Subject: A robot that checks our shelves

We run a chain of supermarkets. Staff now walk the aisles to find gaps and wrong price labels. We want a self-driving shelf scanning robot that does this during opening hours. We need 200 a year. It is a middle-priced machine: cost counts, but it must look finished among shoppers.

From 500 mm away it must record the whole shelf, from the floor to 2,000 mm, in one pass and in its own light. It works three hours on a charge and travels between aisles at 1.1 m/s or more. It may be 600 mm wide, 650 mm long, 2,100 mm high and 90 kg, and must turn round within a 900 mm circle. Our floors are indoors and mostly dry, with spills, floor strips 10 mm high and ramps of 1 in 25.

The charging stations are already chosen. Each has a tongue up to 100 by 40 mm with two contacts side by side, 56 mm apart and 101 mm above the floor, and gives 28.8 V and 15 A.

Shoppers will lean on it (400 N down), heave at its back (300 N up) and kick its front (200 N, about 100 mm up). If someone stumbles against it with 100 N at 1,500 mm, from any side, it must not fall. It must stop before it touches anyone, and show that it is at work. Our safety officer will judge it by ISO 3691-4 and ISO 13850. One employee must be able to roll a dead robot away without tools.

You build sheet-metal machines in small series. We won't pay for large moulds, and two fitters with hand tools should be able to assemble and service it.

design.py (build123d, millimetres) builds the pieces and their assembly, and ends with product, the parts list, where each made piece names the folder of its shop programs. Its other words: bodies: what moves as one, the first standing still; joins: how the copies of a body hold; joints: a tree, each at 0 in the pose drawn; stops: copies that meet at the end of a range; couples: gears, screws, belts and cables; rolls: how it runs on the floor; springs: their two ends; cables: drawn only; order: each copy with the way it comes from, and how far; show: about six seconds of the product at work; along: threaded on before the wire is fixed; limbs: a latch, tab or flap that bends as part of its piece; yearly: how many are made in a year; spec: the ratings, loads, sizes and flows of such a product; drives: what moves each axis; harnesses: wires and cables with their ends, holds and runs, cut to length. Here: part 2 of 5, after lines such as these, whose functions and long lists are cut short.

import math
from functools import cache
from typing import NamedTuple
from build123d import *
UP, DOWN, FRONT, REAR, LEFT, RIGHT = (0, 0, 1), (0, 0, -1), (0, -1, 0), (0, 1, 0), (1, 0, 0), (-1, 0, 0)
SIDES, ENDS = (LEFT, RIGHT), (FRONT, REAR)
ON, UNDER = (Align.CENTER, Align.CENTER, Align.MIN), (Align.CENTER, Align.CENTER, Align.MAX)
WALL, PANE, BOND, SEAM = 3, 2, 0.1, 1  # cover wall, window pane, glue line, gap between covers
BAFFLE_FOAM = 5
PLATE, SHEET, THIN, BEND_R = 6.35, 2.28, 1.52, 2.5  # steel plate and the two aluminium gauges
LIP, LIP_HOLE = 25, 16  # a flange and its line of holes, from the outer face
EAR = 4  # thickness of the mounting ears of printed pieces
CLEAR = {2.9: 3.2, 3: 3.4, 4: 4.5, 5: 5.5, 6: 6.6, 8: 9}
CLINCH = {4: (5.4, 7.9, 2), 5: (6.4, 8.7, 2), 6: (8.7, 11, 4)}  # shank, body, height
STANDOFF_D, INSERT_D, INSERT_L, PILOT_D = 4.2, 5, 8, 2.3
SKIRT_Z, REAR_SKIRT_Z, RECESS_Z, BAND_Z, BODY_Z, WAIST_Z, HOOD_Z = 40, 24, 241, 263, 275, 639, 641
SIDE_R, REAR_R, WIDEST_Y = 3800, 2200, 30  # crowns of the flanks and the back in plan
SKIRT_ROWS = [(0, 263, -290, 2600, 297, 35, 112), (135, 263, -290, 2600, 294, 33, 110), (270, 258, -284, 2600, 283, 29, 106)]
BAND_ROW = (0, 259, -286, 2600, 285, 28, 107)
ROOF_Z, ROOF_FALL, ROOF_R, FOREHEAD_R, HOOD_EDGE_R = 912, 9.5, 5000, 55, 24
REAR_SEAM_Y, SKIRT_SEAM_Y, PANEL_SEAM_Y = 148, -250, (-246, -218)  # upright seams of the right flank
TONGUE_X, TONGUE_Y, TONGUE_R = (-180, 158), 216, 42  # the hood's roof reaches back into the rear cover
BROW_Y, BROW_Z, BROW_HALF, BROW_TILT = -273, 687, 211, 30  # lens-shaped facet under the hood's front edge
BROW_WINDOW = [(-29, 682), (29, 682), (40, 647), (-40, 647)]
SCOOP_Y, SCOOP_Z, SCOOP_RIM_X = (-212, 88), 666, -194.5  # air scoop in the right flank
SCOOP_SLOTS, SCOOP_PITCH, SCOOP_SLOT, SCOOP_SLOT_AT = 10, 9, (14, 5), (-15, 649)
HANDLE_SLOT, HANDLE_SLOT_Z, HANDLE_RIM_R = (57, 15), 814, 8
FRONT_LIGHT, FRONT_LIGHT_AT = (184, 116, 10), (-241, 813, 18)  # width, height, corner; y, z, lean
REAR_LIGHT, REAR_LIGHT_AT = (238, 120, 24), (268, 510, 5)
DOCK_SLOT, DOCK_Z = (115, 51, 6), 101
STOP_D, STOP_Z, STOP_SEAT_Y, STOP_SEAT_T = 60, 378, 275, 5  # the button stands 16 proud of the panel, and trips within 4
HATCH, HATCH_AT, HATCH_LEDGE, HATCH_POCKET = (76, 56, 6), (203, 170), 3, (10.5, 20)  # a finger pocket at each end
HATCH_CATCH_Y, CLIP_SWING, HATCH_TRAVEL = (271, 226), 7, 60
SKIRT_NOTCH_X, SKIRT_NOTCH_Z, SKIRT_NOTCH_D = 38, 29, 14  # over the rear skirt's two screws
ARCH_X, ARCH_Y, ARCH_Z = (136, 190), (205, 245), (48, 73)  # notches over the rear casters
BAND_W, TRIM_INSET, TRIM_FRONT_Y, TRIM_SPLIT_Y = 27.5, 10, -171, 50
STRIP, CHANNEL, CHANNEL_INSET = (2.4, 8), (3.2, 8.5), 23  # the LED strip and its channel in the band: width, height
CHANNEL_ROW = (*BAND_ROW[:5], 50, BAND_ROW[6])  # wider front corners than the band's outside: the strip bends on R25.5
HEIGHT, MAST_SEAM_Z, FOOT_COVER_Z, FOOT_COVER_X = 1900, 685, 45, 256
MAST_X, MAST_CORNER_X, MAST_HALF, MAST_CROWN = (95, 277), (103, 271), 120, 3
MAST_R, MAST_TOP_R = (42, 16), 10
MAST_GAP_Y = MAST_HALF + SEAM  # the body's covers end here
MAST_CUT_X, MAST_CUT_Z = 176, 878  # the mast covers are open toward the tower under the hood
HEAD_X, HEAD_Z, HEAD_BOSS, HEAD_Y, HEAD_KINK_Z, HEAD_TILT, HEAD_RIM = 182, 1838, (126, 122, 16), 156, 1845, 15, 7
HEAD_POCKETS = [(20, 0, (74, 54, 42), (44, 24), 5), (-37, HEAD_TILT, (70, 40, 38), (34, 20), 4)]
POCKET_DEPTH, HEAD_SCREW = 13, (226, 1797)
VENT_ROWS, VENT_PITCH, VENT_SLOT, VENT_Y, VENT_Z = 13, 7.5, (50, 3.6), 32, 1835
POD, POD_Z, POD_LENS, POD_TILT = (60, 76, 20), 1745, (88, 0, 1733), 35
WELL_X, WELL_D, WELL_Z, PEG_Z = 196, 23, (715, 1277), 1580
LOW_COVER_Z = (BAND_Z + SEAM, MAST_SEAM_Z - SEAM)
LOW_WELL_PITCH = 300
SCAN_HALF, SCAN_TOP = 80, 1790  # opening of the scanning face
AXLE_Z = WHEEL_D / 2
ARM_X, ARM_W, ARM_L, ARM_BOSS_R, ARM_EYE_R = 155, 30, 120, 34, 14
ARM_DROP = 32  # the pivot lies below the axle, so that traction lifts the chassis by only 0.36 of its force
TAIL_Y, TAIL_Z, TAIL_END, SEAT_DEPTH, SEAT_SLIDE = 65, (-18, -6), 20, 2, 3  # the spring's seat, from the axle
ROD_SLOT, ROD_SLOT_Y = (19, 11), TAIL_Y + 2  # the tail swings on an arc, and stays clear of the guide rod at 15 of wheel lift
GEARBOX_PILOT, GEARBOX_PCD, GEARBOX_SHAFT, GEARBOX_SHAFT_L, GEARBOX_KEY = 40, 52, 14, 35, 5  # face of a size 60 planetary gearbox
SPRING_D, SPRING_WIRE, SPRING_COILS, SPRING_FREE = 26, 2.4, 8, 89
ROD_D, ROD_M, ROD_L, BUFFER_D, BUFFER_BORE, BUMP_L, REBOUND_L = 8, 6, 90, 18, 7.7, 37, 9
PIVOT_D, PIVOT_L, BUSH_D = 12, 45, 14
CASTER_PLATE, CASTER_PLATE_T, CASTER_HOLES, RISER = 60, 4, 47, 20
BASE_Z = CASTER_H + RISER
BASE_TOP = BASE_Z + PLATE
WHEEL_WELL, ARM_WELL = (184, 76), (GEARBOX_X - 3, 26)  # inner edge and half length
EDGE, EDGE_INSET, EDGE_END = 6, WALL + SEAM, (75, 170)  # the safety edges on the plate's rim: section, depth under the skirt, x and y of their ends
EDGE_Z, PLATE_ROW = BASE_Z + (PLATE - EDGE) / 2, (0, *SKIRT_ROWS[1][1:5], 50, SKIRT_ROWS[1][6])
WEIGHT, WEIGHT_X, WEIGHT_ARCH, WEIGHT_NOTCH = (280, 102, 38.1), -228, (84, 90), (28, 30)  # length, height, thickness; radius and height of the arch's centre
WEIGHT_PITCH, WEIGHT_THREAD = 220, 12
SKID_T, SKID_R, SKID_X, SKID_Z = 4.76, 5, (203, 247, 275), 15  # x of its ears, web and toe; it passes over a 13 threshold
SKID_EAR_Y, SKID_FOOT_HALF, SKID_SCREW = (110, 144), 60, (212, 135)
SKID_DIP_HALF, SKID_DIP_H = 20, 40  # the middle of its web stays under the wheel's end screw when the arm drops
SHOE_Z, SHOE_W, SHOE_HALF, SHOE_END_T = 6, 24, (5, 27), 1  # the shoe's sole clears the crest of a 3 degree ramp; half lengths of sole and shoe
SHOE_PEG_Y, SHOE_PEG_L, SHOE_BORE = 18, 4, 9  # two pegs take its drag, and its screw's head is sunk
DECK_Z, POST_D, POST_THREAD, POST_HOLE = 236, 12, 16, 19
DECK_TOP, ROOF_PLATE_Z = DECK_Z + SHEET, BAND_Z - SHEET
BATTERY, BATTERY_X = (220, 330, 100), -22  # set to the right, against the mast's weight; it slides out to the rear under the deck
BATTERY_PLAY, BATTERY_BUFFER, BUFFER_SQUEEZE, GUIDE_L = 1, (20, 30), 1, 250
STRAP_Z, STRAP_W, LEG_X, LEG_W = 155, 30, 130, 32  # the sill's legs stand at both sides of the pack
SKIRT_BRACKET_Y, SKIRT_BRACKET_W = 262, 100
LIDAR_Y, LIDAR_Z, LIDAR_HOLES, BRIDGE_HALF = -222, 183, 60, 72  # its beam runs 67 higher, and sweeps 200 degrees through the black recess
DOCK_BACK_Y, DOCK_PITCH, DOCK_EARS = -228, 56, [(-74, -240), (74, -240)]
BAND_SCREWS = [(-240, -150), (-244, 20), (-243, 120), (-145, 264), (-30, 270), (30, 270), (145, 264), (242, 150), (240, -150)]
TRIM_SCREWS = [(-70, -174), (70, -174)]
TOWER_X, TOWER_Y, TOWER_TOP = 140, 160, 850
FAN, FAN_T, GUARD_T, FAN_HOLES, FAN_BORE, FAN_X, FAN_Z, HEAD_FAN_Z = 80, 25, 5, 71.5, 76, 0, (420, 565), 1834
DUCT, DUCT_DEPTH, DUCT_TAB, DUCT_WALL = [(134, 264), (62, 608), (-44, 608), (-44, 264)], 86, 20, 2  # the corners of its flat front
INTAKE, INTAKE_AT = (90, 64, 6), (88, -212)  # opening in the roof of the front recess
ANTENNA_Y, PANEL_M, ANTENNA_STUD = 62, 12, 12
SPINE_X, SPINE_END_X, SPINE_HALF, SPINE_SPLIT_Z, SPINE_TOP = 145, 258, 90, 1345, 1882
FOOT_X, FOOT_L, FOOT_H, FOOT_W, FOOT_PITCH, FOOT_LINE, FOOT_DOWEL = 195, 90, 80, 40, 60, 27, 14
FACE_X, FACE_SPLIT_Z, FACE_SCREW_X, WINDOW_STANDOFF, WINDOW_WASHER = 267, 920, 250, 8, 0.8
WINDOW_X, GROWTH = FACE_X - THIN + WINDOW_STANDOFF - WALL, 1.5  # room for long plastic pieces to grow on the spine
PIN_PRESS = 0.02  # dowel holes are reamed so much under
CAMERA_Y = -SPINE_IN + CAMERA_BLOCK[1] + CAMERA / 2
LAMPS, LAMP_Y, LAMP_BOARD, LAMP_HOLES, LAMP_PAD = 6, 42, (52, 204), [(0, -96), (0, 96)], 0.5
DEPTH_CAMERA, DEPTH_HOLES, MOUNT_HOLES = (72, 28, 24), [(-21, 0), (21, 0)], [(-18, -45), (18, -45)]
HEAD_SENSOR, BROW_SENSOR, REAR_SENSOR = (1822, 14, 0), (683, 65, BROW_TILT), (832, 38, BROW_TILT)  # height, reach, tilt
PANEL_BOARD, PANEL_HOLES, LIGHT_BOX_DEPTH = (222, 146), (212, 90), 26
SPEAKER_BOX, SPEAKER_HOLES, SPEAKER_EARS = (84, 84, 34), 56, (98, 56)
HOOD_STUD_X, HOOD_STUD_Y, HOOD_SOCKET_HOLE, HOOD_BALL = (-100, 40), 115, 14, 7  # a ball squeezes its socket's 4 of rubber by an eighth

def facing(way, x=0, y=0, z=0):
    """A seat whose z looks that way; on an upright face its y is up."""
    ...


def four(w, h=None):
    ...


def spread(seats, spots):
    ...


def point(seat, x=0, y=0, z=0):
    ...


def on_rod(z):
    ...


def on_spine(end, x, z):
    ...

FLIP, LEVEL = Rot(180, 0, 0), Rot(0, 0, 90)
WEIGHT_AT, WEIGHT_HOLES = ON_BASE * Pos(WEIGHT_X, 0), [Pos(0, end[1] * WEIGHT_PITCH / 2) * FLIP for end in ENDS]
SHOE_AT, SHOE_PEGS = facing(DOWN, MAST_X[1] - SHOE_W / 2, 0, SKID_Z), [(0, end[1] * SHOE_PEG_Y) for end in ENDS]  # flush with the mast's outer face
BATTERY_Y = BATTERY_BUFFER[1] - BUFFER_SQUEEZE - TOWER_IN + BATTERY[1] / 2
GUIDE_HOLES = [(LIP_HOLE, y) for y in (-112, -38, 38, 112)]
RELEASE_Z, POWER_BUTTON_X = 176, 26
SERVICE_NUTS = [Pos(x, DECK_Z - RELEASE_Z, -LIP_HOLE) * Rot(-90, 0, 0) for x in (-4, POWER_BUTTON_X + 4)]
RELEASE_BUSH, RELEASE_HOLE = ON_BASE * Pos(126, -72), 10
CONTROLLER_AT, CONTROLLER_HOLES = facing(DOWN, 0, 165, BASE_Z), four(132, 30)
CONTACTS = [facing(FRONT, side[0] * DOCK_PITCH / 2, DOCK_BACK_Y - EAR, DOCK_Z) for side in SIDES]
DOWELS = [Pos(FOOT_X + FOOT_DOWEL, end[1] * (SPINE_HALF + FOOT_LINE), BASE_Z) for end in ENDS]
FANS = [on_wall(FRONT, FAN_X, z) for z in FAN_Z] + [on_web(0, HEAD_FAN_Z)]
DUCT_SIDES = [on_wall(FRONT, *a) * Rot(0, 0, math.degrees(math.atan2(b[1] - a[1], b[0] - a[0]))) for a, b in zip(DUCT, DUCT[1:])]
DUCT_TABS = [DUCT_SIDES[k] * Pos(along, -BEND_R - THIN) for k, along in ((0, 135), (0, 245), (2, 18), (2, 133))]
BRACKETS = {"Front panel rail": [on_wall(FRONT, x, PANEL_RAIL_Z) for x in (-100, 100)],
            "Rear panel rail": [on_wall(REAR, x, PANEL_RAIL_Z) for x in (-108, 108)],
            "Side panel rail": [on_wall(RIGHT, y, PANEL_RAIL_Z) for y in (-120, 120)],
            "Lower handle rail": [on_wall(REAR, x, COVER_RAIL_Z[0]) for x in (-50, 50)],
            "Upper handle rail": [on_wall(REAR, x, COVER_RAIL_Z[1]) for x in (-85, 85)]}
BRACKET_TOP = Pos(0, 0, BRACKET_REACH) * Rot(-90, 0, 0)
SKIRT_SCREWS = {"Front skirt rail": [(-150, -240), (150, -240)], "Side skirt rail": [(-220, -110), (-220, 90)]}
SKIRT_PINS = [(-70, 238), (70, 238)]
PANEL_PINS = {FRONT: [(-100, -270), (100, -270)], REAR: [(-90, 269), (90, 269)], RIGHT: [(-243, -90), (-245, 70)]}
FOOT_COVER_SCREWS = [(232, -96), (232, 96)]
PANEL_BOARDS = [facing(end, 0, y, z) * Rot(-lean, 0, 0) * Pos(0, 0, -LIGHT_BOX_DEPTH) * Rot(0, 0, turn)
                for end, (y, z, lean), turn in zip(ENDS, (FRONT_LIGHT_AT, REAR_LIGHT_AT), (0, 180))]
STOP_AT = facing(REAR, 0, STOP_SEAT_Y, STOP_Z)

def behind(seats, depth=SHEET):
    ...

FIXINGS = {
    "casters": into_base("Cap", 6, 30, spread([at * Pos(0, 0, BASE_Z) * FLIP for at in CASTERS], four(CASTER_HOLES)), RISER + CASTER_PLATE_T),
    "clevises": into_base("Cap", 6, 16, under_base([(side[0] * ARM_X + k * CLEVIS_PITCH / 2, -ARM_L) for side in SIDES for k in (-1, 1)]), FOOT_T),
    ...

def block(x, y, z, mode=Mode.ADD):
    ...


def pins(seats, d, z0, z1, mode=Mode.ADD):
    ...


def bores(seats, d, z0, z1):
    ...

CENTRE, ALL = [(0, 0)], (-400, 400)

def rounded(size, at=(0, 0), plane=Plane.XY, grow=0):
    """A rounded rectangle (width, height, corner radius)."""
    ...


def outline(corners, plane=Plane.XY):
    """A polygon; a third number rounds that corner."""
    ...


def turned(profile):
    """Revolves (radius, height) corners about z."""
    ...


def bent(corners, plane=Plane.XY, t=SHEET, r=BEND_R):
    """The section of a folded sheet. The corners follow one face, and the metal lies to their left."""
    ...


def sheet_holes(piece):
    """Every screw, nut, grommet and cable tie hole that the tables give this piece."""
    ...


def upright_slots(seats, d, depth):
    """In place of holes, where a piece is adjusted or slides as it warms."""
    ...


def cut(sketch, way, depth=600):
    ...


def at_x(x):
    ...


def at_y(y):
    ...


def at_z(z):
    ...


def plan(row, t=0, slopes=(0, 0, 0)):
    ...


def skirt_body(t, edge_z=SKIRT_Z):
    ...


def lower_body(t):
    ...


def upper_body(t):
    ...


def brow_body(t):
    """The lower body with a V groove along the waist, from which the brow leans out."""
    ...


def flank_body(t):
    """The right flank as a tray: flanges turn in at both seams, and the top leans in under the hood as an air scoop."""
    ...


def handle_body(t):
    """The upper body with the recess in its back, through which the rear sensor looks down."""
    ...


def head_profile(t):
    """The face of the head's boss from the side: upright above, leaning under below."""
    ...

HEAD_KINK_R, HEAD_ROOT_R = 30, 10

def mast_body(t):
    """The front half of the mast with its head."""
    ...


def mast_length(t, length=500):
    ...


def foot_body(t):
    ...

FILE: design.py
def shell(body, x=ALL, y=ALL, z=(0, 2000), t=(0, WALL)):
    """The wall of a body, inside a box."""
    add(body(t[0]))
    block(x, y, z, Mode.INTERSECT)
    add(body(t[1]), mode=Mode.SUBTRACT)


def arched(half, low, high, plane, middle=0, floor=WAIST_Z - 40):
    """What lies under an arch."""
    with BuildSketch(plane) as sketch:
        with BuildLine():
            ThreePointArc((middle - half, low), (middle, high), (middle + half, low))
            Polyline((middle + half, low), (middle + half, floor), (middle - half, floor), (middle - half, low))
        make_face()
    return sketch.sketch


# ---------------------------------------------------------------- what the router takes from the formed covers
def behind_seam(y, top):
    """The right flank from an upright seam to the mast's line."""
    return outline([(y, -20), (y, top), (0, top), (0, -20)], at_x(-150))


def raked_seam():
    (low, high), rise = PANEL_SEAM_Y, WAIST_Z - BODY_Z
    return outline([(2 * low - high, BODY_Z - rise), (2 * high - low, WAIST_Z + rise), (0, WAIST_Z + rise), (0, BODY_Z - rise)], at_x(-150))


def dock_slot(grow=0, y=0):
    return rounded(DOCK_SLOT, (0, DOCK_Z), at_y(y), grow)


def hatch_opening(grow=0):
    return rounded(HATCH, HATCH_AT, at_y(200), grow)


def caster_arch(side):
    """A notch over a rear caster, seen from behind."""
    x, low = side[0], 2 * REAR_SKIRT_Z - ARCH_Z[1]
    return outline([(x * (2 * ARCH_X[0] - ARCH_X[1]), low), (x * ARCH_X[1], ARCH_Z[1], 20), (x * 320, ARCH_Z[1]), (x * 320, low)], at_y(ARCH_Y[1] + 6))


def caster_arch_flank(side):
    """The same notch, seen from the side."""
    return outline([(80, 0), (80, ARCH_Z[0]), (ARCH_Y[0], ARCH_Z[0], 20), (ARCH_Y[1], ARCH_Z[1], 20), (320, ARCH_Z[1]), (320, 0)], at_x(side[0] * 215))


def light_opening(size, at):
    return rounded(size, (0, at[1]), Plane.XZ)


def round_opening(d, x, z):
    with BuildSketch(Plane.XZ) as sketch:
        with Locations((x, z)):
            Circle(d / 2)
    return sketch.sketch


def skirt_notch(side):
    return round_opening(SKIRT_NOTCH_D, side[0] * SKIRT_NOTCH_X, SKIRT_NOTCH_Z)


def brow_opening():
    return outline([(*corner, 4) for corner in BROW_WINDOW], Plane.XZ)


def above_brow():
    with BuildSketch(Plane.XZ) as sketch:
        with Locations((0, WAIST_Z)):
            Rectangle(600, 120, align=(Align.CENTER, Align.MIN))
        add(arched(BROW_HALF - 2, WAIST_Z, BROW_Z - SEAM, Plane.XY), mode=Mode.SUBTRACT)
        fillet(sketch.vertices().filter_by_position(Axis.X, -BROW_HALF, BROW_HALF), 12)
    return sketch.sketch


def brow_arch():
    return arched(BROW_HALF + 6, HOOD_Z - 3, BROW_Z, at_y(-200))


def scoop_arch():
    return arched((SCOOP_Y[1] - SCOOP_Y[0]) / 2 + 20, HOOD_Z - 7, SCOOP_Z, at_x(-150), sum(SCOOP_Y) / 2)


def scoop_slots():
    with BuildSketch(Plane.YZ) as sketch:
        with Locations(SCOOP_SLOT_AT), GridLocations(SCOOP_PITCH, 0, SCOOP_SLOTS, 1):
            SlotOverall(*SCOOP_SLOT, rotation=90)
    return sketch.sketch


def roof_seam(gap):
    """The seam between hood and rear cover from above, from the right flank to the mast."""
    y, (right, left) = REAR_SEAM_Y - gap, TONGUE_X
    return [(-300, y), (right + gap, y, 8 + gap), (right + gap, TONGUE_Y - gap, TONGUE_R - gap), (left - gap, TONGUE_Y - gap, TONGUE_R - gap)]


def behind_hood():
    inner, corner, y = MAST_X[0] - 1.5 * SEAM, MAST_CORNER_X[0] - 1.5 * SEAM, MAST_GAP_Y
    mast = [(TONGUE_X[1] - SEAM, y), (corner, y, MAST_R[0]), (inner, 0, 20), (corner, -y, MAST_R[0]), (300, -y)]
    return outline(roof_seam(SEAM) + mast + [(300, 300), (-300, 300)], at_z(WAIST_Z))


def before_rear_cover():
    return outline(roof_seam(0) + [(TONGUE_X[1], 50), (-300, 50)], at_z(WAIST_Z))


def handle_slot():
    return rounded((*HANDLE_SLOT, 3.5), (0, HANDLE_SLOT_Z), Plane.XZ)


def head_opening():
    return rounded(HEAD_BOSS, (HEAD_X, HEAD_Z), at_y(-MAST_HALF - 5), -HEAD_RIM)


def inboard_cuts():
    """Vents and the pod's half notch."""
    with BuildSketch(at_x(MAST_CUT_X)) as sketch:
        with Locations((-VENT_Y, VENT_Z)), GridLocations(0, VENT_PITCH, 1, VENT_ROWS):
            SlotOverall(*VENT_SLOT)
        add(rounded(POD, (0, POD_Z), grow=SEAM))
    return sketch.sketch


def tower_way():
    return outline([(0, 600), (MAST_CUT_X, 600), (MAST_CUT_X, MAST_CUT_Z, 12), (0, MAST_CUT_Z)], Plane.XZ)


def scan_opening():
    return outline([(50, 600), (-SCAN_HALF, 600), (-SCAN_HALF, SCAN_TOP, 12), (50, SCAN_TOP)], at_x(250))


# ================================================================ formed covers: each blank, then its trimming
def rear_skirt_body(t):
    return skirt_body(t, REAR_SKIRT_Z)


PANEL_Z = BODY_Z + SEAM / 2
BLANKS = {  # body, and the limits in x, y and z
    "front_skirt": (skirt_body, ALL, (-400, -MAST_GAP_Y), (SKIRT_Z, RECESS_Z)),
    "rear_skirt": (rear_skirt_body, ALL, (MAST_GAP_Y, 400), (REAR_SKIRT_Z, RECESS_Z)),
    "side_skirt": (skirt_body, (-400, 0), (SKIRT_SEAM_Y + SEAM, REAR_SEAM_Y - SEAM), (SKIRT_Z, RECESS_Z)),
    "foot_cover": (foot_body, (FOOT_COVER_X, 400), ALL, (FOOT_COVER_Z, RECESS_Z)),
    "front_panel": (brow_body, ALL, (-400, -MAST_GAP_Y), (PANEL_Z, BROW_Z)),
    "rear_panel": (lower_body, ALL, (MAST_GAP_Y, 400), (PANEL_Z, HOOD_Z - SEAM)),
    "side_panel": (flank_body, (-400, SCOOP_RIM_X), ALL, (PANEL_Z, 800)),
    "hood": (upper_body, ALL, (-400, TONGUE_Y), (HOOD_Z, 1000)),
    "rear_cover": (handle_body, ALL, (MAST_GAP_Y, 400), (HOOD_Z, 1000)),
    "front_mast_cover": (mast_body, ALL, (-400, -SEAM / 2), (MAST_SEAM_Z, 2000)),
    "lower_mast_cover": (mast_length, (MAST_CUT_X, 400), (-400, -SCAN_HALF), ((LOW_COVER_Z[0] - LOW_COVER_Z[1]) / 2, (LOW_COVER_Z[1] - LOW_COVER_Z[0]) / 2)),
}


def make_front_skirt():
    with BuildPart() as cover:
        shell(*BLANKS["front_skirt"])
        cut(dock_slot(), FRONT)
        cut(behind_seam(SKIRT_SEAM_Y, BODY_Z), RIGHT)
    return cover.part


def make_rear_skirt():
    with BuildPart() as cover:
        shell(*BLANKS["rear_skirt"])
        cut(hatch_opening(), REAR)
        cut(behind_seam(REAR_SEAM_Y, BODY_Z), RIGHT)
        for side in SIDES:
            cut(caster_arch(side), REAR)
            cut(caster_arch_flank(side), side)
            cut(skirt_notch(side), REAR)
    return cover.part


def make_side_skirt():
    with BuildPart() as cover:
        shell(*BLANKS["side_skirt"])
    return cover.part


def make_foot_cover():
    with BuildPart() as cover:
        shell(*BLANKS["foot_cover"])
    return cover.part


def make_front_panel():
    with BuildPart() as cover:
        shell(*BLANKS["front_panel"])
        cut(above_brow(), FRONT)
        cut(brow_opening(), FRONT)
        cut(raked_seam(), RIGHT)
    return cover.part


def make_rear_panel():
    with BuildPart() as cover:
        shell(*BLANKS["rear_panel"])
        cut(light_opening(REAR_LIGHT, REAR_LIGHT_AT), REAR)
        cut(round_opening(STOP_D, 0, STOP_Z), REAR)
        cut(behind_seam(REAR_SEAM_Y, 700), RIGHT)
    return cover.part


def make_side_panel():
    with BuildPart() as cover:
        shell(*BLANKS["side_panel"])
        cut(scoop_slots(), RIGHT)
    return cover.part


def make_hood():
    with BuildPart() as cover:
        shell(*BLANKS["hood"])
        cut(light_opening(FRONT_LIGHT, FRONT_LIGHT_AT), FRONT)
        cut(brow_arch(), FRONT)
        cut(scoop_arch(), RIGHT)
        cut(behind_hood(), UP)
    return cover.part


def make_rear_cover():
    with BuildPart() as cover:
        shell(*BLANKS["rear_cover"])
        cut(handle_slot(), REAR)
        cut(before_rear_cover(), UP)
    return cover.part


@cache
def make_front_mast_cover():
    with BuildPart() as cover:
        shell(*BLANKS["front_mast_cover"])
        cut(head_opening(), FRONT)
        for z in WELL_Z:
            cut(round_opening(WELL_D, WELL_X, z), FRONT)
        cut(tower_way(), FRONT)
        cut(inboard_cuts(), RIGHT)
        cut(scan_opening(), LEFT)
    return cover.part


def make_rear_mast_cover():
    with BuildPart() as cover:
        add(make_front_mast_cover())
        mirror(about=Plane.XZ, mode=Mode.REPLACE)
    return cover.part


LOW_WELL_SEATS = [facing(FRONT, WELL_X, -MAST_HALF, k * LOW_WELL_PITCH / 2) for k in (-1, 1)]


def make_lower_mast_cover():
    with BuildPart() as cover:
        shell(*BLANKS["lower_mast_cover"])
        bores(LOW_WELL_SEATS, WELL_D, -10, 1)
    return cover.part


# ---------------------------------------------------------------- panes and windows, bonded from inside
LINING, PANE_LAP = WALL + BOND, 4.5


def pane(body, size, at, y):
    w, h = size[0] / 2 + PANE_LAP, size[1] / 2 + PANE_LAP
    with BuildPart() as sheet:
        shell(body, (-w, w), y, (at[1] - h, at[1] + h), (LINING, LINING + PANE))
    return sheet.part


def make_front_pane():
    return pane(upper_body, FRONT_LIGHT, FRONT_LIGHT_AT, (-400, 0))


def make_rear_pane():
    return pane(lower_body, REAR_LIGHT, REAR_LIGHT_AT, (0, 400))


def head_layer(near, far, half, z):
    """A layer of the head's kinked face, between two depths."""
    with BuildPart() as layer:
        extrude(bent(head_profile(near)(*z), Plane.YZ, far - near, HEAD_KINK_R - far), half, both=True)
    return layer.part


def head_plate(near, far, size, grow=0):
    with BuildPart() as plate:
        extrude(rounded(size, (0, HEAD_Z), Plane.XZ, grow), HEAD_Y)
        add(head_layer(near, far, size[0], (HEAD_Z - size[1], HEAD_Z + size[1])), mode=Mode.INTERSECT)
    return plate.part


BEZEL_WELL, BEZEL_BACK = on_spine(FRONT, HEAD_SCREW[0] - HEAD_X, HEAD_SCREW[1]), LINING + 1.5
BEZEL_ROOT_R = WALL / 2  # where the pockets and the well leave the bezel's back


def bezel_hollows(wall=0):
    """Both pockets and the screw's well, or their outsides."""
    with BuildPart() as hollows:
        for along, tilt, (low, high, tall), floor, rise in HEAD_POCKETS:
            face = Plane(facing(FRONT, 0, -HEAD_Y, HEAD_KINK_Z) * Rot(tilt, 0, 0) * Pos(0, along))
            corners = [(-1, -1, low), (1, -1, low), (1, 1, high), (-1, 1, high)]
            mouth = [(i * (w / 2 + wall), j * (tall / 2 + wall), 3 + wall) for i, j, w in corners]
            throat = [(i * (floor[0] / 2 + wall), j * (floor[1] / 2 + wall) + rise, 3 + wall) for i, j, _ in corners]
            loft([outline(mouth, face), outline(throat, face.offset(-POCKET_DEPTH - 0.5))], ruled=True)
        with Locations(BEZEL_WELL * Pos(0, 0, 0 if wall else EAR)):
            Cone(4.6 + wall, 5.6 + wall, HEAD_Y - SPINE_HALF, align=ON)
    return hollows.part


@cache
def make_front_head_bezel():  # its screw holds the top of the mast cover on the spine
    with BuildPart() as walls:
        add(head_plate(LINING + 0.5, POCKET_DEPTH, HEAD_BOSS))
        pins([BEZEL_WELL], 17, 0, 46)
        add(bezel_hollows(WALL), mode=Mode.INTERSECT)
    with BuildPart() as bezel:
        add(head_plate(1, LINING + 1, HEAD_BOSS, -HEAD_RIM - 0.3))
        add(head_plate(LINING, BEZEL_BACK, HEAD_BOSS, -PANE_LAP))
        add(walls.part)
        fillet(bezel.edges(Select.NEW), BEZEL_ROOT_R)
        add(bezel_hollows(), mode=Mode.SUBTRACT)
        bores([BEZEL_WELL], CLEAR[5], 0, EAR)  # wide, for the cover's growth
    return bezel.part


def make_rear_head_bezel():
    with BuildPart() as bezel:
        add(make_front_head_bezel())
        mirror(about=Plane.XZ, mode=Mode.REPLACE)
    return bezel.part


def make_head_window():  # closes both pockets of a bezel
    with BuildPart() as window:
        add(head_layer(POCKET_DEPTH + BOND, POCKET_DEPTH + BOND + PANE, 32, (HEAD_Z - 38, HEAD_Z + 51)))
        fillet([e for e in window.edges().filter_by(GeomType.LINE) if abs(e.length - PANE) < 0.01], 4)
    return window.part


def make_brow_window():
    with BuildPart() as window:
        extrude(rounded((96, 49, 3), (0, -27), at_z(-LINING)), -PANE)
    return window.part


def make_handle_window():
    with BuildPart() as window:
        extrude(rounded((70, 23, 3), (0, 17), at_z(-LINING)), -PANE)
    return window.part


def scan_outline(x, inset):
    low = LOW_COVER_Z[0]
    return rounded((2 * SCAN_HALF, SCAN_TOP - low - GROWTH, 12), (0, (SCAN_TOP + low) / 2), at_x(x), -inset)


def make_scan_window():  # the standoffs pass through it and take the screws' force; it floats between foam and washers
    with BuildPart() as window:
        extrude(scan_outline(WINDOW_X, SEAM / 2), WALL)
        upright_slots(FIXINGS["scan window"].seats, STANDOFF_D + 0.4, FIXINGS["scan window"].grip)
    return window.part


def make_light_baffle():  # black foam that keeps the lamps' light off the lenses, squeezed by 29%
    low, high = LOW_COVER_Z[0] + 12, SCAN_TOP - 12
    with BuildPart() as foam:
        extrude(scan_outline(FACE_X, SEAM), BAFFLE_FOAM)
        for y in (CAMERA_Y, LAMP_Y):
            cut(rounded((44, high - low, 8), (y, (low + high) / 2), Plane.YZ), LEFT)
        bores(FIXINGS["scan window"].seats, 5, 0, BAFFLE_FOAM)
    return foam.part


# ---------------------------------------------------------------- light band and recess
def band_ring(outer, inner, z0, z1, row=CHANNEL_ROW):
    extrude(plan((z0, *row[1:]), outer), z1 - z0, dir=UP)
    cut(plan((z0, *CHANNEL_ROW[1:]), inner), UP)
    block((0, 400), (-MAST_GAP_Y, MAST_GAP_Y), (z0, z1), Mode.SUBTRACT)


PIN_D, PIN_HOLE = 6, 6.5
STRIP_BACK, STRIP_Z, STRIP_END_Y = CHANNEL_INSET + CHANNEL[0] / 2 - BOND, BODY_Z - CHANNEL[1] + 0.2, MAST_GAP_Y + 26
STRIP_END = (BAND_ROW[1] - STRIP_BACK + STRIP[0] / 2 - (STRIP_END_Y - WIDEST_Y) ** 2 / (2 * SIDE_R), STRIP_END_Y, STRIP_Z + STRIP[1] / 2)


def band_blank():
    with BuildPart() as band:
        band_ring(0, BAND_W, BAND_Z, BODY_Z, BAND_ROW)
        block((0, STRIP_END[0] + 3), (0, STRIP_END_Y - 5), (BAND_Z, BODY_Z), Mode.SUBTRACT)  # way out for the strip's lead
    return band.part


def make_light_band():
    with BuildPart() as channel:
        band_ring(CHANNEL_INSET - CHANNEL[0] / 2, CHANNEL_INSET + CHANNEL[0] / 2, BODY_Z - CHANNEL[1], BODY_Z)
    with BuildPart() as band:
        add(band_blank())
        add(channel.part, mode=Mode.SUBTRACT)
        sheet_holes("Light band")
        bores(sum(PANEL_PINS.values(), []), PIN_HOLE, BAND_Z, BODY_Z)
    return band.part


def make_led_strip():  # its back sticks to the channel's inner wall, so that it shines outward; fed at its rear end
    with BuildPart() as strip:
        band_ring(STRIP_BACK - STRIP[0], STRIP_BACK, STRIP_Z, STRIP_Z + STRIP[1])
        block((0, 400), (0, STRIP_END_Y), ALL, Mode.SUBTRACT)
    return strip.part


def deck_plan(z, inset, bulge):
    """The body's plan with the bulge under the mast."""
    with BuildSketch(at_z(z)) as sketch:
        add(plan(BAND_ROW, inset))
        add(rounded((100, 2 * MAST_HALF, 24), (MAST_X[1] - 50, 0), grow=-bulge))
    return sketch.sketch


def trim(x, y):
    """A quarter of the black wall at the back of the recess. It crosses behind the lidar, which looks out in front of it."""
    high = ROOF_PLATE_Z - DECK_TOP
    with BuildPart() as room:
        extrude(deck_plan(DECK_TOP, TRIM_INSET + WALL, TRIM_INSET + WALL), high, dir=UP)
        block(ALL, (TRIM_FRONT_Y + WALL, 400), ALL, Mode.INTERSECT)
    with BuildPart() as wall:
        extrude(deck_plan(DECK_TOP, TRIM_INSET, TRIM_INSET), high, dir=UP)
        block(ALL, (TRIM_FRONT_Y, 400), ALL, Mode.INTERSECT)
        add(room.part, mode=Mode.SUBTRACT)
        pins(BAND_SCREWS + TRIM_SCREWS, 9, DECK_TOP, ROOF_PLATE_Z)
        sheet_holes("Trim")
        block(x, y, ALL, Mode.INTERSECT)
    return wall.part


def make_front_right_trim():
    return trim((-400, -0.2), (-400, TRIM_SPLIT_Y - 0.2))


def make_front_left_trim():
    return trim((0.2, 400), (-400, -0.2))


def make_rear_right_trim():
    return trim((-400, -0.2), (TRIM_SPLIT_Y + 0.2, 400))


def make_rear_left_trim():
    return trim((0.2, 400), (0.2, 400))


# ---------------------------------------------------------------- fittings bonded into the covers
LUG_W, RIB = 22, 3


def rail(name, room, way, spots, lug_z, strip_z, pegs=None):
    """A strip that follows the cover's inside, with a ribbed lug out to each screw or peg."""
    seat = Plane(facing(way))
    local = [seat.to_local_coords(Vector(*spot[:2], 0)) for spot in spots]
    ends = min(p.X for p in local) - LUG_W / 2, max(p.X for p in local) + LUG_W / 2
    reach = lambda u, z: max(seat.to_local_coords(hit).Z for hit, _ in room.find_intersection_points(Axis(seat.from_local_coords((u, z, 0)), way)))
    back = round(min(reach(u, z) for u in (*ends, sum(ends) / 2) for z in strip_z)) - RIB
    root, tip = (lug_z[1], strip_z[1]) if strip_z[1] > lug_z[1] else (lug_z[0], strip_z[0])
    with BuildPart() as blank:
        block(ends, strip_z, (back, 400))
        for p in local:
            block((p.X - LUG_W / 2, p.X + LUG_W / 2), lug_z, (p.Z - 7, 400))
            for u in (p.X - LUG_W / 2, p.X + LUG_W / 2 - RIB):
                extrude(outline([(root, p.Z - 7), (root, back), (tip, back)], at_x(u)), RIB)
    with BuildPart() as piece:
        add(seat.location * blank.part)
        add(room, mode=Mode.INTERSECT)
        if pegs:
            pins(spots, PIN_D, *sorted(pegs))
            chamfer(piece.edges().filter_by_position(Axis.Z, pegs[1] - 0.01, pegs[1] + 0.01), 1)
        if name in BRACKETS:
            upright_slots(FIXINGS[name].seats, CLEAR[4], EAR)
        sheet_holes(name)
    return piece.part


def skirt_rail(name, room, way):
    return rail(name, room, way, SKIRT_SCREWS[name], (DECK_Z - 12, DECK_Z), (DECK_Z - 34, DECK_Z - 8))


def bracket_rail(name, room, way, high=22):
    spots = [point(at * BRACKET_TOP) for at in BRACKETS[name]]
    z = spots[0][2]
    return rail(name, room, way, spots, (z, z + EAR), (z, z + high))


def peg_rail(way):
    return rail("", lower_body(LINING), way, PANEL_PINS[way], (BODY_Z + 0.2, BODY_Z + 8), (BODY_Z + 5, BODY_Z + 25), pegs=(BODY_Z + 1, BODY_Z - 7))


def make_front_skirt_rail():
    return skirt_rail("Front skirt rail", skirt_body(LINING), FRONT)

def make_rear_skirt_rail():  # hooks up into the deck, so that the skirt comes off alone
    return rail("", skirt_body(LINING), REAR, SKIRT_PINS, (DECK_Z - 12, DECK_Z), (DECK_Z - 34, DECK_Z - 8), pegs=(DECK_Z, DECK_Z + 4.5))


def make_rear_foot_rail():
    half, y, z = SKIRT_BRACKET_W / 2, SKIRT_BRACKET_Y, (SKIRT_NOTCH_Z + 16, SKIRT_NOTCH_Z + 42)
    with BuildPart() as piece:
        block((-half, half), (SKIRT_ROWS[0][4] - 8, 400), z)
        for x in (-half, -RIB / 2, half - RIB):
            block((x, x + RIB), (y, 400), z)
        add(rear_skirt_body(LINING), mode=Mode.INTERSECT)
        block((-half, half), (y, y + EAR), (SKIRT_NOTCH_Z - 6, z[1]))
        sheet_holes("Rear foot rail")
    return piece.part


def make_side_skirt_rail():
    return skirt_rail("Side skirt rail", skirt_body(LINING), RIGHT)


def make_foot_cover_rail():
    return rail("Foot cover rail", foot_body(LINING), LEFT, FOOT_COVER_SCREWS, (BASE_Z - EAR, BASE_Z), (BASE_Z - 36, BASE_Z))


def make_front_panel_rail():
    return bracket_rail("Front panel rail", lower_body(LINING), FRONT)


def make_rear_panel_rail():
    return bracket_rail("Rear panel rail", lower_body(LINING), REAR)


def make_side_panel_rail():
    return bracket_rail("Side panel rail", lower_body(LINING), RIGHT)


def make_lower_handle_rail():
    return bracket_rail("Lower handle rail", handle_body(LINING), REAR)


def make_upper_handle_rail():
    return bracket_rail("Upper handle rail", upper_body(LINING), REAR, 14)


def make_front_peg_rail():
    return peg_rail(FRONT)


def make_rear_peg_rail():
    return peg_rail(REAR)


def make_side_peg_rail():
    return peg_rail(RIGHT)


def hood_rail(end):
    """Under the roof, with two ball studs that snap into rubber sockets in the tower's top plate."""
    y, seat = end[1] * HOOD_STUD_Y, TOWER_TOP + 2
    spots, span = [(x, y) for x in HOOD_STUD_X], (HOOD_STUD_X[0] - 15, HOOD_STUD_X[1] + 15)
    roof = Pos(0, 0, ROOF_Z) * Rot(-ROOF_FALL, 0, 0)
    with BuildPart() as piece:
        with Locations(roof * Pos(sum(span) / 2, y, -9)):
            Box(span[1] - span[0], 32, 20, align=ON)
        block(HOOD_STUD_X, (y - RIB / 2, y + RIB / 2), (point(roof, 0, y, -18)[2], 1000))
        pins(spots, 14, seat, 1000)
        add(upper_body(LINING), mode=Mode.INTERSECT)
        pins(spots, 6, seat - 9, seat)
        with Locations(*[(x, y, seat - 8.5) for x, y in spots]):
            Sphere(HOOD_BALL / 2)
    return piece.part


def make_front_hood_rail():
    return hood_rail(FRONT)


def make_rear_hood_rail():
    return hood_rail(REAR)


def light_box(room, seat, size):
    w, h = max(PANEL_BOARD[0], size[0] + 4 * PANE_LAP), PANEL_BOARD[1]
    with BuildPart() as box:
        extrude(rounded((w, h, 4)), 2 * LIGHT_BOX_DEPTH)
        cut(rounded((w, h, 4), plane=at_z(RIB), grow=-RIB), UP)
        cut(rounded((PANEL_BOARD[0] - 22, h - 20, 4)), UP)
        pins(four(*PANEL_HOLES), 8, 0, 10)
        bores(four(*PANEL_HOLES), PILOT_D, 0, 10)
        add(seat.inverse() * room, mode=Mode.INTERSECT)
    return box.part


def make_front_light_box():
    return light_box(upper_body(LINING), PANEL_BOARDS[0], FRONT_LIGHT)


def make_rear_light_box():
    return light_box(lower_body(LINING), PANEL_BOARDS[1], REAR_LIGHT)


def make_stop_bezel():
    with BuildPart() as flange:
        pins([STOP_AT], STOP_D + 16, -STOP_SEAT_T, 40)
        add(lower_body(LINING), mode=Mode.INTERSECT)
    with BuildPart() as cup:
        pins([STOP_AT], STOP_D - 0.6, -STOP_SEAT_T, 40)
        add(lower_body(0), mode=Mode.INTERSECT)
        add(flange.part)
        bores([STOP_AT], STOP_D - 6, 0, 40)
        bores([STOP_AT], 22.3, -STOP_SEAT_T, 0)  # IEC 60947-5-1 22 mm operator, with its keyway
        with Locations(STOP_AT * Pos(0, 11)):
            Box(3.2, 3.9, STOP_SEAT_T, align=UNDER, mode=Mode.SUBTRACT)
    return cup.part


HATCH_CATCHES = [(HATCH_AT[0] - k * (HATCH[0] / 2 - HATCH_LEDGE), y, k) for k, y in zip((1, -1), HATCH_CATCH_Y)]  # k points to the hatch's middle
HATCH_CLIP = [(12, 40), (12, -14, 4), (0.3, -14, 4), (0.3, -4), (-0.7, -0.8), (-0.7, -0.1), (0.3, -0.1), (0.3, 2), (6, 6), (6, 12), (7.5, 12), (7.5, 5.2),
              (1.8, 1.2), (1.8, -12.5, 2.5), (HATCH_POCKET[0], -12.5, 2.5), (HATCH_POCKET[0], 40)]
POCKET_Z = (HATCH_AT[1] - HATCH_POCKET[1] / 2, HATCH_AT[1] + HATCH_POCKET[1] / 2)
HATCH_EDGE_R = 0.5  # on the rims that the skirt's corner would run out to a knife edge
HATCH_FRAME, HATCH_FRAME_AT = (118, HATCH[1] + 16, 12), Pos(HATCH_AT[0], 250, HATCH_AT[1]) * Rot(0, 0, -37) * facing(REAR)  # cut square to the corner


def make_breaker_hatch():  # over brake release, power button and breaker; two U springs hold it, and let go when pinched
    with BuildPart() as hatch:
        extrude(hatch_opening(-SEAM / 2), 200, dir=REAR)
        add(rear_skirt_body(WALL), mode=Mode.SUBTRACT)
        fillet(hatch.edges(Select.NEW), HATCH_EDGE_R)
        for x, y, k in HATCH_CATCHES:
            block((x - k * HATCH_LEDGE, x + k * HATCH_POCKET[0]), ALL, POCKET_Z, Mode.SUBTRACT)
            extrude(outline([(x + k * u, y + v, *r) for u, v, *r in HATCH_CLIP], at_z(HATCH_AT[1])), HATCH_POCKET[1] / 2 - 2, both=True)
        add(rear_skirt_body(0), mode=Mode.INTERSECT)
    return hatch.part


def make_hatch_frame():
    with BuildPart() as frame:
        extrude(rounded(HATCH_FRAME, plane=Plane(HATCH_FRAME_AT)), 40, both=True)
        add(rear_skirt_body(LINING + RIB), mode=Mode.SUBTRACT)
        for x, y, k in HATCH_CATCHES:
            block((x, x - k * 8), (y, 400), POCKET_Z)
        add(rear_skirt_body(LINING), mode=Mode.INTERSECT)
        cut(hatch_opening(-HATCH_LEDGE), REAR)
        fillet(frame.faces().sort_by(SortBy.AREA)[-1].inner_wires()[0].edges(), HATCH_EDGE_R)
    return frame.part


WELL_SEAT = [on_spine(FRONT, WELL_X, 0)]


WELL_FLANGE_Z, WELL_BORE, WELL_ROOT_R = 23.5, WELL_D - 5, 1.2


def make_screw_well():
    mouth, r = MAST_HALF - SPINE_HALF - 0.5, WELL_D / 2 - 0.3
    with BuildPart() as well:
        with Locations(WELL_SEAT[0] * Pos(0, 0, WELL_FLANGE_Z)):
            Cone(r + 6, r + 5.8, 6, align=ON)
        add(mast_length(LINING), mode=Mode.INTERSECT)
        bores(WELL_SEAT, WELL_BORE + 1, 0, 40)
        revolve(outline([(0, 0), (r - 0.4, 0), (r, WELL_FLANGE_Z), (r - 0.1, mouth), (WELL_BORE / 2, mouth), (WELL_BORE / 2 - 0.3, EAR, 1), (0, EAR)],
                        Plane(WELL_SEAT[0] * Plane.XZ.location)), Axis(WELL_SEAT[0]))
        fillet(well.faces().filter_by(Plane.XZ).sort_by(SortBy.AREA)[-1].inner_wires()[0].edges(), WELL_ROOT_R)  # behind the flange
        bores(WELL_SEAT, CLEAR[4], 0, EAR)
    return well.part


def make_cover_peg():
    with BuildPart() as peg:
        pins(WELL_SEAT, PIN_D, -6, 0)
        chamfer(peg.edges().group_by(Axis.Y)[-1], 1)
        pins(WELL_SEAT, 14, 0, 23)
        pins(WELL_SEAT, WELL_D + 11, 23, 40)
        add(mast_length(LINING), mode=Mode.INTERSECT)
    return peg.part


def make_well_cap():  # closes the rear well; the front one is open
    r = WELL_BORE / 2 + 0.03
    with BuildPart() as cap:
        turned([(0, 2.5), (12, 2), (15, 0.8), (15, 0.3), (r, 0.3), (r - 0.07, -7), (r - 0.7, -8), (r - 1.5, -8), (r - 1.5, 0), (0, 0)])
    return cap.part


POD_AXIS = facing(RIGHT, *POD_LENS) * Rot(POD_TILT, 0, 0)
POD_CAMERA_D, POD_CAMERA_L, POD_NOSE_D, POD_ROOT_D = 19, 34, 32, 54


def make_camera_pod():
    face = MAST_X[0] + 0.5
    with BuildPart() as pod:
        with Locations(POD_AXIS):  # the nose flares out into the plate
            Cone(POD_ROOT_D / 2, POD_NOSE_D / 2, POD_CAMERA_L, align=UNDER)
        fillet(pod.edges().filter_by(GeomType.CIRCLE).sort_by(SortBy.RADIUS)[0], 2)
        split(bisect_by=at_x(face + EAR), keep=Keep.BOTTOM)
        extrude(rounded(POD, (0, POD_Z), at_x(face)), EAR)
        fillet(pod.faces().filter_by(Plane.YZ).sort_by(Axis.X)[0].inner_wires()[0].edges(), 6)
        pins([POD_AXIS], POD_NOSE_D - 2, -POD_CAMERA_L, -1)
        pins(FIXINGS["pod"].seats, 11, MAST_X[0] + 2 - SPINE_X, 0)
        bores([POD_AXIS], POD_CAMERA_D + 0.2, -POD_CAMERA_L, 0)
        bores([POD_AXIS], POD_CAMERA_D + 5, 0, 30)
        sheet_holes("Camera pod")
    return pod.part


def sensor_mount(size):
    """Holds a depth camera off its wall, tilted down."""
    _, reach, tilt = size
    face, half, low = Pos(0, 0, reach) * Rot(tilt, 0, 0), 31, MOUNT_HOLES[0][1] - 8
    top, bottom = (point(face, 0, k * DEPTH_CAMERA[1] / 2, -EAR / 2)[1:] for k in (1, -1))
    with BuildPart() as mount:
        block((-half, half), (low, -14), (0, EAR))
        with Locations(face):
            Box(2 * half, DEPTH_CAMERA[1] + 2, EAR, align=UNDER)
        for x in (-half, half - RIB):
            extrude(outline([(low, EAR), (-14, EAR), tuple(top), tuple(bottom)], at_x(x)), RIB)
        with Locations(face):
            Box(18, 13, 2 * EAR, mode=Mode.SUBTRACT)
        bores(spread(face, DEPTH_HOLES), CLEAR[3], -EAR, 0)
        bores(MOUNT_HOLES, CLEAR[4], 0, EAR)
    return mount.part


def make_head_mount():
    return sensor_mount(HEAD_SENSOR)


def make_brow_mount():
    return sensor_mount(BROW_SENSOR)


def make_handle_mount():
    return sensor_mount(REAR_SENSOR)


def make_intake_duct():  # a tray over both fans: they draw only store air, from the front recess, and keep the body under slight pressure
    side, across = -BEND_R - THIN, Plane.YZ.location
    with BuildPart() as duct:
        extrude(outline(DUCT, at_y(-TOWER_Y - DUCT_DEPTH)), THIN, dir=REAR)
        for seat, a, b in zip(DUCT_SIDES, DUCT, DUCT[1:]):
            extrude(bent([(1, DUCT_DEPTH), (side, DUCT_DEPTH), (side, 0.3)], Plane(seat * Pos(0.5, 0) * across), THIN), math.dist(a, b) - 1)
        with Locations(*DUCT_TABS):  # bend reliefs
            Box(DUCT_TAB + 4, 4 * THIN, 6, align=ON, mode=Mode.SUBTRACT)
        for seat in DUCT_TABS:
            extrude(bent([(0, 10), (0, THIN), (-20, THIN)], Plane(seat * across), THIN), DUCT_TAB / 2, both=True)
        cut(rounded((60, 34, 4), (0, BAND_Z), at_y(LIDAR_Y)), FRONT)  # over the lidar's head
        for z in FAN_Z:  # ways out for the fans' leads
            cut(rounded((24, 10, 3), (-TOWER_Y, z), at_x(0)), RIGHT)
        sheet_holes("Intake duct")
    return duct.part


def make_fan_shroud():  # leads the head fan's air into the vents
    seat, side, reach = FANS[2] * Pos(0, 0, FAN_T), FAN + 6, SPINE_X - FAN_T - MAST_X[0]
    mouth = (2 * VENT_Y + VENT_SLOT[0] + 20, VENT_ROWS * VENT_PITCH + 6, 6)
    flare = lambda t: [rounded((side, side, 6), plane=Plane(seat).offset(EAR), grow=-t), rounded(mouth, (0, VENT_Z - HEAD_FAN_Z), Plane(seat).offset(reach), -t)]
    with BuildPart() as shroud:
        loft(flare(0))
        loft(flare(DUCT_WALL), mode=Mode.SUBTRACT)
        add(Pos(0, 0, HEIGHT - BODY_Z) * foot_body(WALL + SEAM), mode=Mode.INTERSECT)
        extrude(rounded((side, side, 6), plane=Plane(seat)), EAR)
        bores([seat], FAN_BORE, 0, EAR)
        sheet_holes("Fan shroud")
    return shroud.part


def make_dock_liner():
    mouth = SKIRT_ROWS[1][2] + EDGE_INSET  # set back, so that the skirt round it can reach the safety edges
    with BuildPart() as liner:
        extrude(dock_slot(-SEAM / 2, DOCK_BACK_Y), DOCK_BACK_Y - mouth)
        for x, y in DOCK_EARS:
            extrude(rounded((44, 20, 4), (x - math.copysign(12, x), y), at_z(BASE_Z)), -EAR)
        loft([dock_slot(-4, DOCK_BACK_Y - EAR), dock_slot(-2, mouth)], mode=Mode.SUBTRACT)  # tapers to lead the dock's tongue in
        bores(CONTACTS, CLEAR[6], -EAR, 0)
        sheet_holes("Dock liner")
    return liner.part


CONTACT_D, CONTACT_H, CONTACT_STEM, CONTACT_WASHER, NUT_M6, LUG_T = 24, 6, 20, 1.6, 5.2, 1
LUG_SEATS = [at * FLIP for at in behind(CONTACTS, EAR + CONTACT_WASHER + NUT_M6)]  # each cable lug is clamped between two nuts


def make_dock_contact():
    r = CONTACT_D / 2
    with BuildPart() as contact:
        turned([(0, CONTACT_H), (r - 1, CONTACT_H), (r, CONTACT_H - 1), (r, 0), (3, 0), (3, 0.8 - CONTACT_STEM), (2.2, -CONTACT_STEM), (0, -CONTACT_STEM)])
    return contact.part


def make_speaker_box():
    w, h, deep = SPEAKER_BOX
    screws = four(SPEAKER_HOLES)
    with BuildPart() as box:
        extrude(rounded((w, h, 6)), deep)
        fillet(box.edges().group_by(Axis.Z)[-1], 2)
        for k in (-1, 1):
            extrude(rounded((SPEAKER_EARS[0] + 14, 14, 4), (0, k * SPEAKER_EARS[1] / 2)), EAR)
        cut(rounded((w, h, 6), grow=-2.5), UP, deep - 2.5)
        pins(screws, 8, deep - 10, deep)
        bores(screws, PILOT_D, deep - 10, deep)
        bores(CENTRE, 60, 0, deep)
        block((-5, 5), (0, h), (0, 20), Mode.SUBTRACT)  # way out for the lead
        bores(four(*SPEAKER_EARS), CLEAR[4], 0, EAR)
    return box.part


# ================================================================ chassis
DOWEL_D, FOOT_DOWEL_HOLE, FOOT_SCREW_HOLE = 6, 6.1, 7.5


def make_base_plate():  # its rim carries the safety edges, and backs the skirts against a kick; the warm air leaves by the wheel wells
    with BuildPart() as plate:
        with BuildSketch(at_z(BASE_Z)) as sketch:
            add(plan(PLATE_ROW, EDGE_INSET + EDGE + BOND))
            for x, half in (WHEEL_WELL, ARM_WELL):
                add([rounded((200, 2 * half, 6), (side[0] * (x + 100), 0)) for side in SIDES], mode=Mode.SUBTRACT)
            add(rounded((DOCK_SLOT[0] + 6, 200, 6), (0, DOCK_BACK_Y - 74)), mode=Mode.SUBTRACT)
            edges = sketch.wire().order_edges()
            corners = [a @ 1 for a, b in zip(edges, edges[1:] + edges[:1]) if (a % 1).dot(b % 0) < 0.9]
            fillet([sketch.vertices().sort_by_distance(corner)[0] for corner in corners], 3)
        extrude(amount=PLATE, dir=UP)
        sheet_holes("Base plate")
        bores(on_rod(BASE_Z), ROD_M, 0, PLATE)
        bores([RELEASE_BUSH], RELEASE_HOLE, -PLATE, 0)
        bores(DOWELS, DOWEL_D - PIN_PRESS, 0, PLATE)
    return plate.part


def weight_blank(allowance=0):
    """Arched over the wheel, and notched under the lugs of the side skirt's rail."""
    (length, high, thick), (r, centre), (wide, deep) = WEIGHT, WEIGHT_ARCH, WEIGHT_NOTCH
    with BuildPart() as blank:
        with BuildSketch(Plane.YZ):
            add(outline([(-length / 2, -allowance), (length / 2, -allowance), (length / 2, high, 5), (-length / 2, high, 5)]))
            with Locations(Pos(0, centre - BASE_TOP) * Rot(0, 0, -90)):
                Circle(r, mode=Mode.SUBTRACT)
            add([rounded((wide, 2 * deep, 5), (y, high)) for _, y in SKIRT_SCREWS["Side skirt rail"]], mode=Mode.SUBTRACT)
        extrude(amount=thick / 2, both=True)
    return blank.part


def make_counterweight():  # balances the mast, and bridges the right wheel well as the spine does the left one
    with BuildPart() as weight:
        add(weight_blank())
        bores(WEIGHT_HOLES, 8, -WEIGHT_THREAD - 2.5, 0)
        bores(WEIGHT_HOLES, 6.8, -WEIGHT_THREAD - 5, 0)
    return weight.part


def skid_blank():
    """As cut and folded; the holes in its toe lie close to the bend, and are drilled afterwards."""
    (ear, web, toe), (inner, outer), foot = SKID_X, SKID_EAR_Y, SKID_FOOT_HALF
    half = [(foot, 0), (foot, SKID_Z + 20, 5), (outer, SKID_Z + 55, 10), (outer, BASE_TOP), (inner, BASE_TOP), (inner, SKID_Z + 72, 5), (foot, SKID_Z + 46, 20),
            (SKID_DIP_HALF, SKID_Z + SKID_DIP_H, 20)]
    with BuildPart() as skid:
        extrude(bent([(toe, SKID_Z + SKID_T), (web, SKID_Z + SKID_T), (web, BASE_Z), (ear, BASE_Z)], Plane.XZ, SKID_T, SKID_R), outer, both=True)
        extrude(outline(half + [(-c[0], *c[1:]) for c in reversed(half)], Plane.YZ), toe, mode=Mode.INTERSECT)
        fillet(skid.edges().filter_by(Axis.Z).group_by(Axis.X)[-1], 15)
        fillet(skid.edges().filter_by(Axis.Z).group_by(Axis.X)[0], 3)
        bores(FIXINGS["tip skid"].seats, CLEAR[6], 0, SKID_T)
    return skid.part


def make_tip_skid():  # under the mast's foot: its shoe catches a heel early, and moves the tipping line out to the mast's outer face
    with BuildPart() as skid:
        add(skid_blank())
        bores([SHOE_AT], FIXINGS["skid shoe"].d, -SKID_T, 0)
        bores(spread(SHOE_AT, SHOE_PEGS), PIN_HOLE, -SKID_T, 0)
    return skid.part


def make_skid_shoe():  # short and ramped both ways: the drive wheel beside it mounts a threshold first, and the shoe then slides over
    (sole, end), high = SHOE_HALF, SKID_Z - SHOE_Z
    half = [(end, 0), (end, SHOE_END_T), (sole, high, 5)]
    with BuildPart() as shoe:
        extrude(outline(half + [(-c[0], *c[1:]) for c in reversed(half)], Plane.YZ), SHOE_W / 2, both=True)
        pins(SHOE_PEGS, PIN_D, -SHOE_PEG_L, 0)
        chamfer(shoe.edges().group_by(Axis.Z)[0], 1)
        bores(CENTRE, CLEAR[4], 0, EAR)
        bores(CENTRE, SHOE_BORE, EAR, high)
    return shoe.part


def deck(name, z, inset):
    """Floor or roof of the black recess, open round the tower, the mast and the lidar's head."""
    x, y = SPINE_X + 2, TOWER_Y + 5
    foot_x, foot_y = FOOT_X + FOOT_L / 2 + 2, SPINE_HALF + FOOT_W + 3
    half = [(-208, y - 30, 8), (-178, y, 8), (x, y, 4), (x, foot_y, 4), (foot_x, foot_y, 4), (foot_x, SPINE_HALF + 4, 4), (SPINE_END_X + 2, SPINE_HALF + 4, 3)]
    extrude(deck_plan(z, inset, 9.5), SHEET, dir=UP)
    cut(outline(half + [(u, -v, r) for u, v, r in reversed(half)]), UP)
    bores([(0, LIDAR_Y)], 76, z, z + SHEET)
    sheet_holes(name)


def make_deck():
    with BuildPart() as plate:
        deck("Deck", DECK_Z, 4)
        bores(SKIRT_PINS, PIN_HOLE, DECK_Z, DECK_TOP)
    return plate.part


def make_roof_plate():
    with BuildPart() as plate:
        deck("Roof plate", ROOF_PLATE_Z, 2)
        bores(sum(SKIRT_SCREWS.values(), []), 11, ROOF_PLATE_Z, BAND_Z)  # a driver reaches the skirts' screws
        cut(rounded(INTAKE, INTAKE_AT), UP)
    return plate.part


DECK_POST_L = DECK_Z - BASE_TOP


def make_deck_post():
    with BuildPart() as bar:
        Cylinder(POST_D / 2, DECK_POST_L, align=ON)
        chamfer(bar.edges().filter_by(GeomType.CIRCLE), 0.5)
        ends = [Pos(), Pos(0, 0, DECK_POST_L) * FLIP]
        bores(ends, 6, 0, POST_THREAD)
        bores(ends, 5, 0, POST_HOLE)
    return bar.part


RISER_BORE = 13  # room for the screw of a deck post


def make_caster_riser():
    with BuildPart() as riser:
        Box(CASTER_PLATE, CASTER_PLATE, RISER, align=ON)
        bores(CENTRE, RISER_BORE, 0, RISER)
        bores(four(CASTER_HOLES), CLEAR[6], 0, RISER)
    return riser.part


def make_battery_guide():  # leads the pack in and holds it down
    high = BATTERY[2] + BATTERY_PLAY
    with BuildPart() as guide:
        extrude(bent([(-18, high), (0, high), (0, 0), (LIP, 0)], Plane.XZ), GUIDE_L / 2, both=True)
        bores(GUIDE_HOLES, CLEAR[5], 0, SHEET)
        for end in ENDS:  # round the guide rod's nut
            cut(rounded((20, 26, 4), (LIP, end[1] * TAIL_Y)), UP, SHEET)
    return guide.part


def make_battery_strap():  # presses the pack against its buffers
    x, y = BATTERY[0] / 2 + BATTERY_PLAY, BATTERY_Y + BATTERY[1] / 2
    half = [(-LEG_X - 12, TOWER_Y), (-x, TOWER_Y), (-x, y)]
    with BuildPart() as strap:
        extrude(bent(half + [(-u, v) for u, v in reversed(half)], Plane((BATTERY_X, 0, STRAP_Z))), STRAP_W / 2, both=True)
        sheet_holes("Battery strap")
    return strap.part


def make_service_bracket():  # hangs under the deck, behind the hatch
    top = DECK_Z - RELEASE_Z
    with BuildPart() as bracket:
        extrude(bent([(top, -LIP), (top, 0), (-13, 0)], at_x(POWER_BUTTON_X / 2)), POWER_BUTTON_X / 2 + 14, both=True)
        fillet([e for e in bracket.edges().filter_by(GeomType.LINE) if abs(e.length - SHEET) < 0.01], 3)
        bores([(0, 0), (POWER_BUTTON_X, 0)], PANEL_M + 0.3, -SHEET, 0)
        bores(SERVICE_NUTS, CLINCH[4][0], -SHEET, 0)
    return bracket.part


def make_skirt_bracket():  # gives like a leaf spring, so that the rear skirt reaches its safety edge
    y = SKIRT_BRACKET_Y
    with BuildPart() as bracket:
        extrude(bent([(y, SKIRT_NOTCH_Z - 8), (y, BASE_Z), (y - LIP, BASE_Z)], Plane.YZ), SKIRT_BRACKET_W / 2, both=True)
        fillet([e for e in bracket.edges().filter_by(GeomType.LINE) if abs(e.length - SHEET) < 0.01], 3)
        sheet_holes("Skirt bracket")
    return bracket.part


def make_lidar_bridge():
    x, foot = BRIDGE_HALF - SHEET, BRIDGE_HALF + LIP
    half = [(-foot, BASE_TOP), (-x, BASE_TOP), (-x, LIDAR_Z - SHEET)]
    with BuildPart() as bridge:
        extrude(bent(half + [(-u, v) for u, v in reversed(half)], at_y(LIDAR_Y)), 40, both=True)
        sheet_holes("Lidar bridge")
    return bridge.part


def make_belly_pan():
    x, floor, nose, (start, end) = 84, 29, -40, (84, 236)
    half = [(-x - LIP, BASE_Z - SHEET), (-x, BASE_Z - SHEET), (-x, floor)]
    with BuildPart() as pan:
        extrude(bent(half + [(-u, v) for u, v in reversed(half)], at_y(end)), end - start)
        extrude(bent([(nose - 25, floor + 25), (nose, floor), (start, floor)], Plane.YZ), x - 10, both=True)  # skid under the motors
        cut(rounded((80, 80, 8), (CONTROLLER_AT.position.Y - 3, BASE_Z), at_x(-200)), LEFT)  # the controller's leads pass here
        sheet_holes("Belly pan")
    return pan.part


# ================================================================ drive
def arm_outline():
    (low, high), end = TAIL_Z, TAIL_Y + TAIL_END
    with BuildSketch() as sketch:
        Circle(ARM_BOSS_R)
        SlotCenterPoint((-ARM_L / 2, -ARM_DROP / 2), (0, 0), 2 * ARM_EYE_R)
        add(outline([(0, low), (end, low, 2), (end, high, 2), (0, high)]))
        fillet(sketch.vertices().filter_by(lambda v: abs(math.hypot(v.X, v.Y) - ARM_BOSS_R) < 0.01 and abs(v.Y) > 1), 8)
    return sketch.sketch


GEARBOX_HOLES = four(GEARBOX_PCD / math.sqrt(2))


def tail_slots():
    """The spring's seat, and the slot for the guide rod."""
    with BuildSketch(at_y(TAIL_Z[1] - SEAT_DEPTH)) as seat:
        with Locations((TAIL_Y + SEAT_SLIDE / 2, 0)):
            SlotCenterToCenter(SEAT_SLIDE, SPRING_D + 1)
    with BuildSketch(at_y(TAIL_Z[0])) as slot:
        with Locations((ROD_SLOT_Y, 0)):
            SlotOverall(*ROD_SLOT)
    return seat.sketch, slot.sketch


def make_swing_arm():
    half = ARM_W / 2
    with BuildPart() as arm:
        extrude(arm_outline(), half, both=True)
        bores(CENTRE, GEARBOX_PILOT, -half, half)
        bores([(-ARM_L, -ARM_DROP)], BUSH_D, -half, half)
        chamfer(arm.edges().filter_by(GeomType.CIRCLE).filter_by(lambda e: e.is_closed), 0.5)
        bores(GEARBOX_HOLES, CLEAR[5], -half, half)
        for slot in tail_slots():
            cut(slot, REAR)
    return arm.part


CLEVIS_H, CLEVIS_THROAT, CLEVIS_ROOT_R = BASE_Z - AXLE_Z + ARM_DROP, 50, 3.5
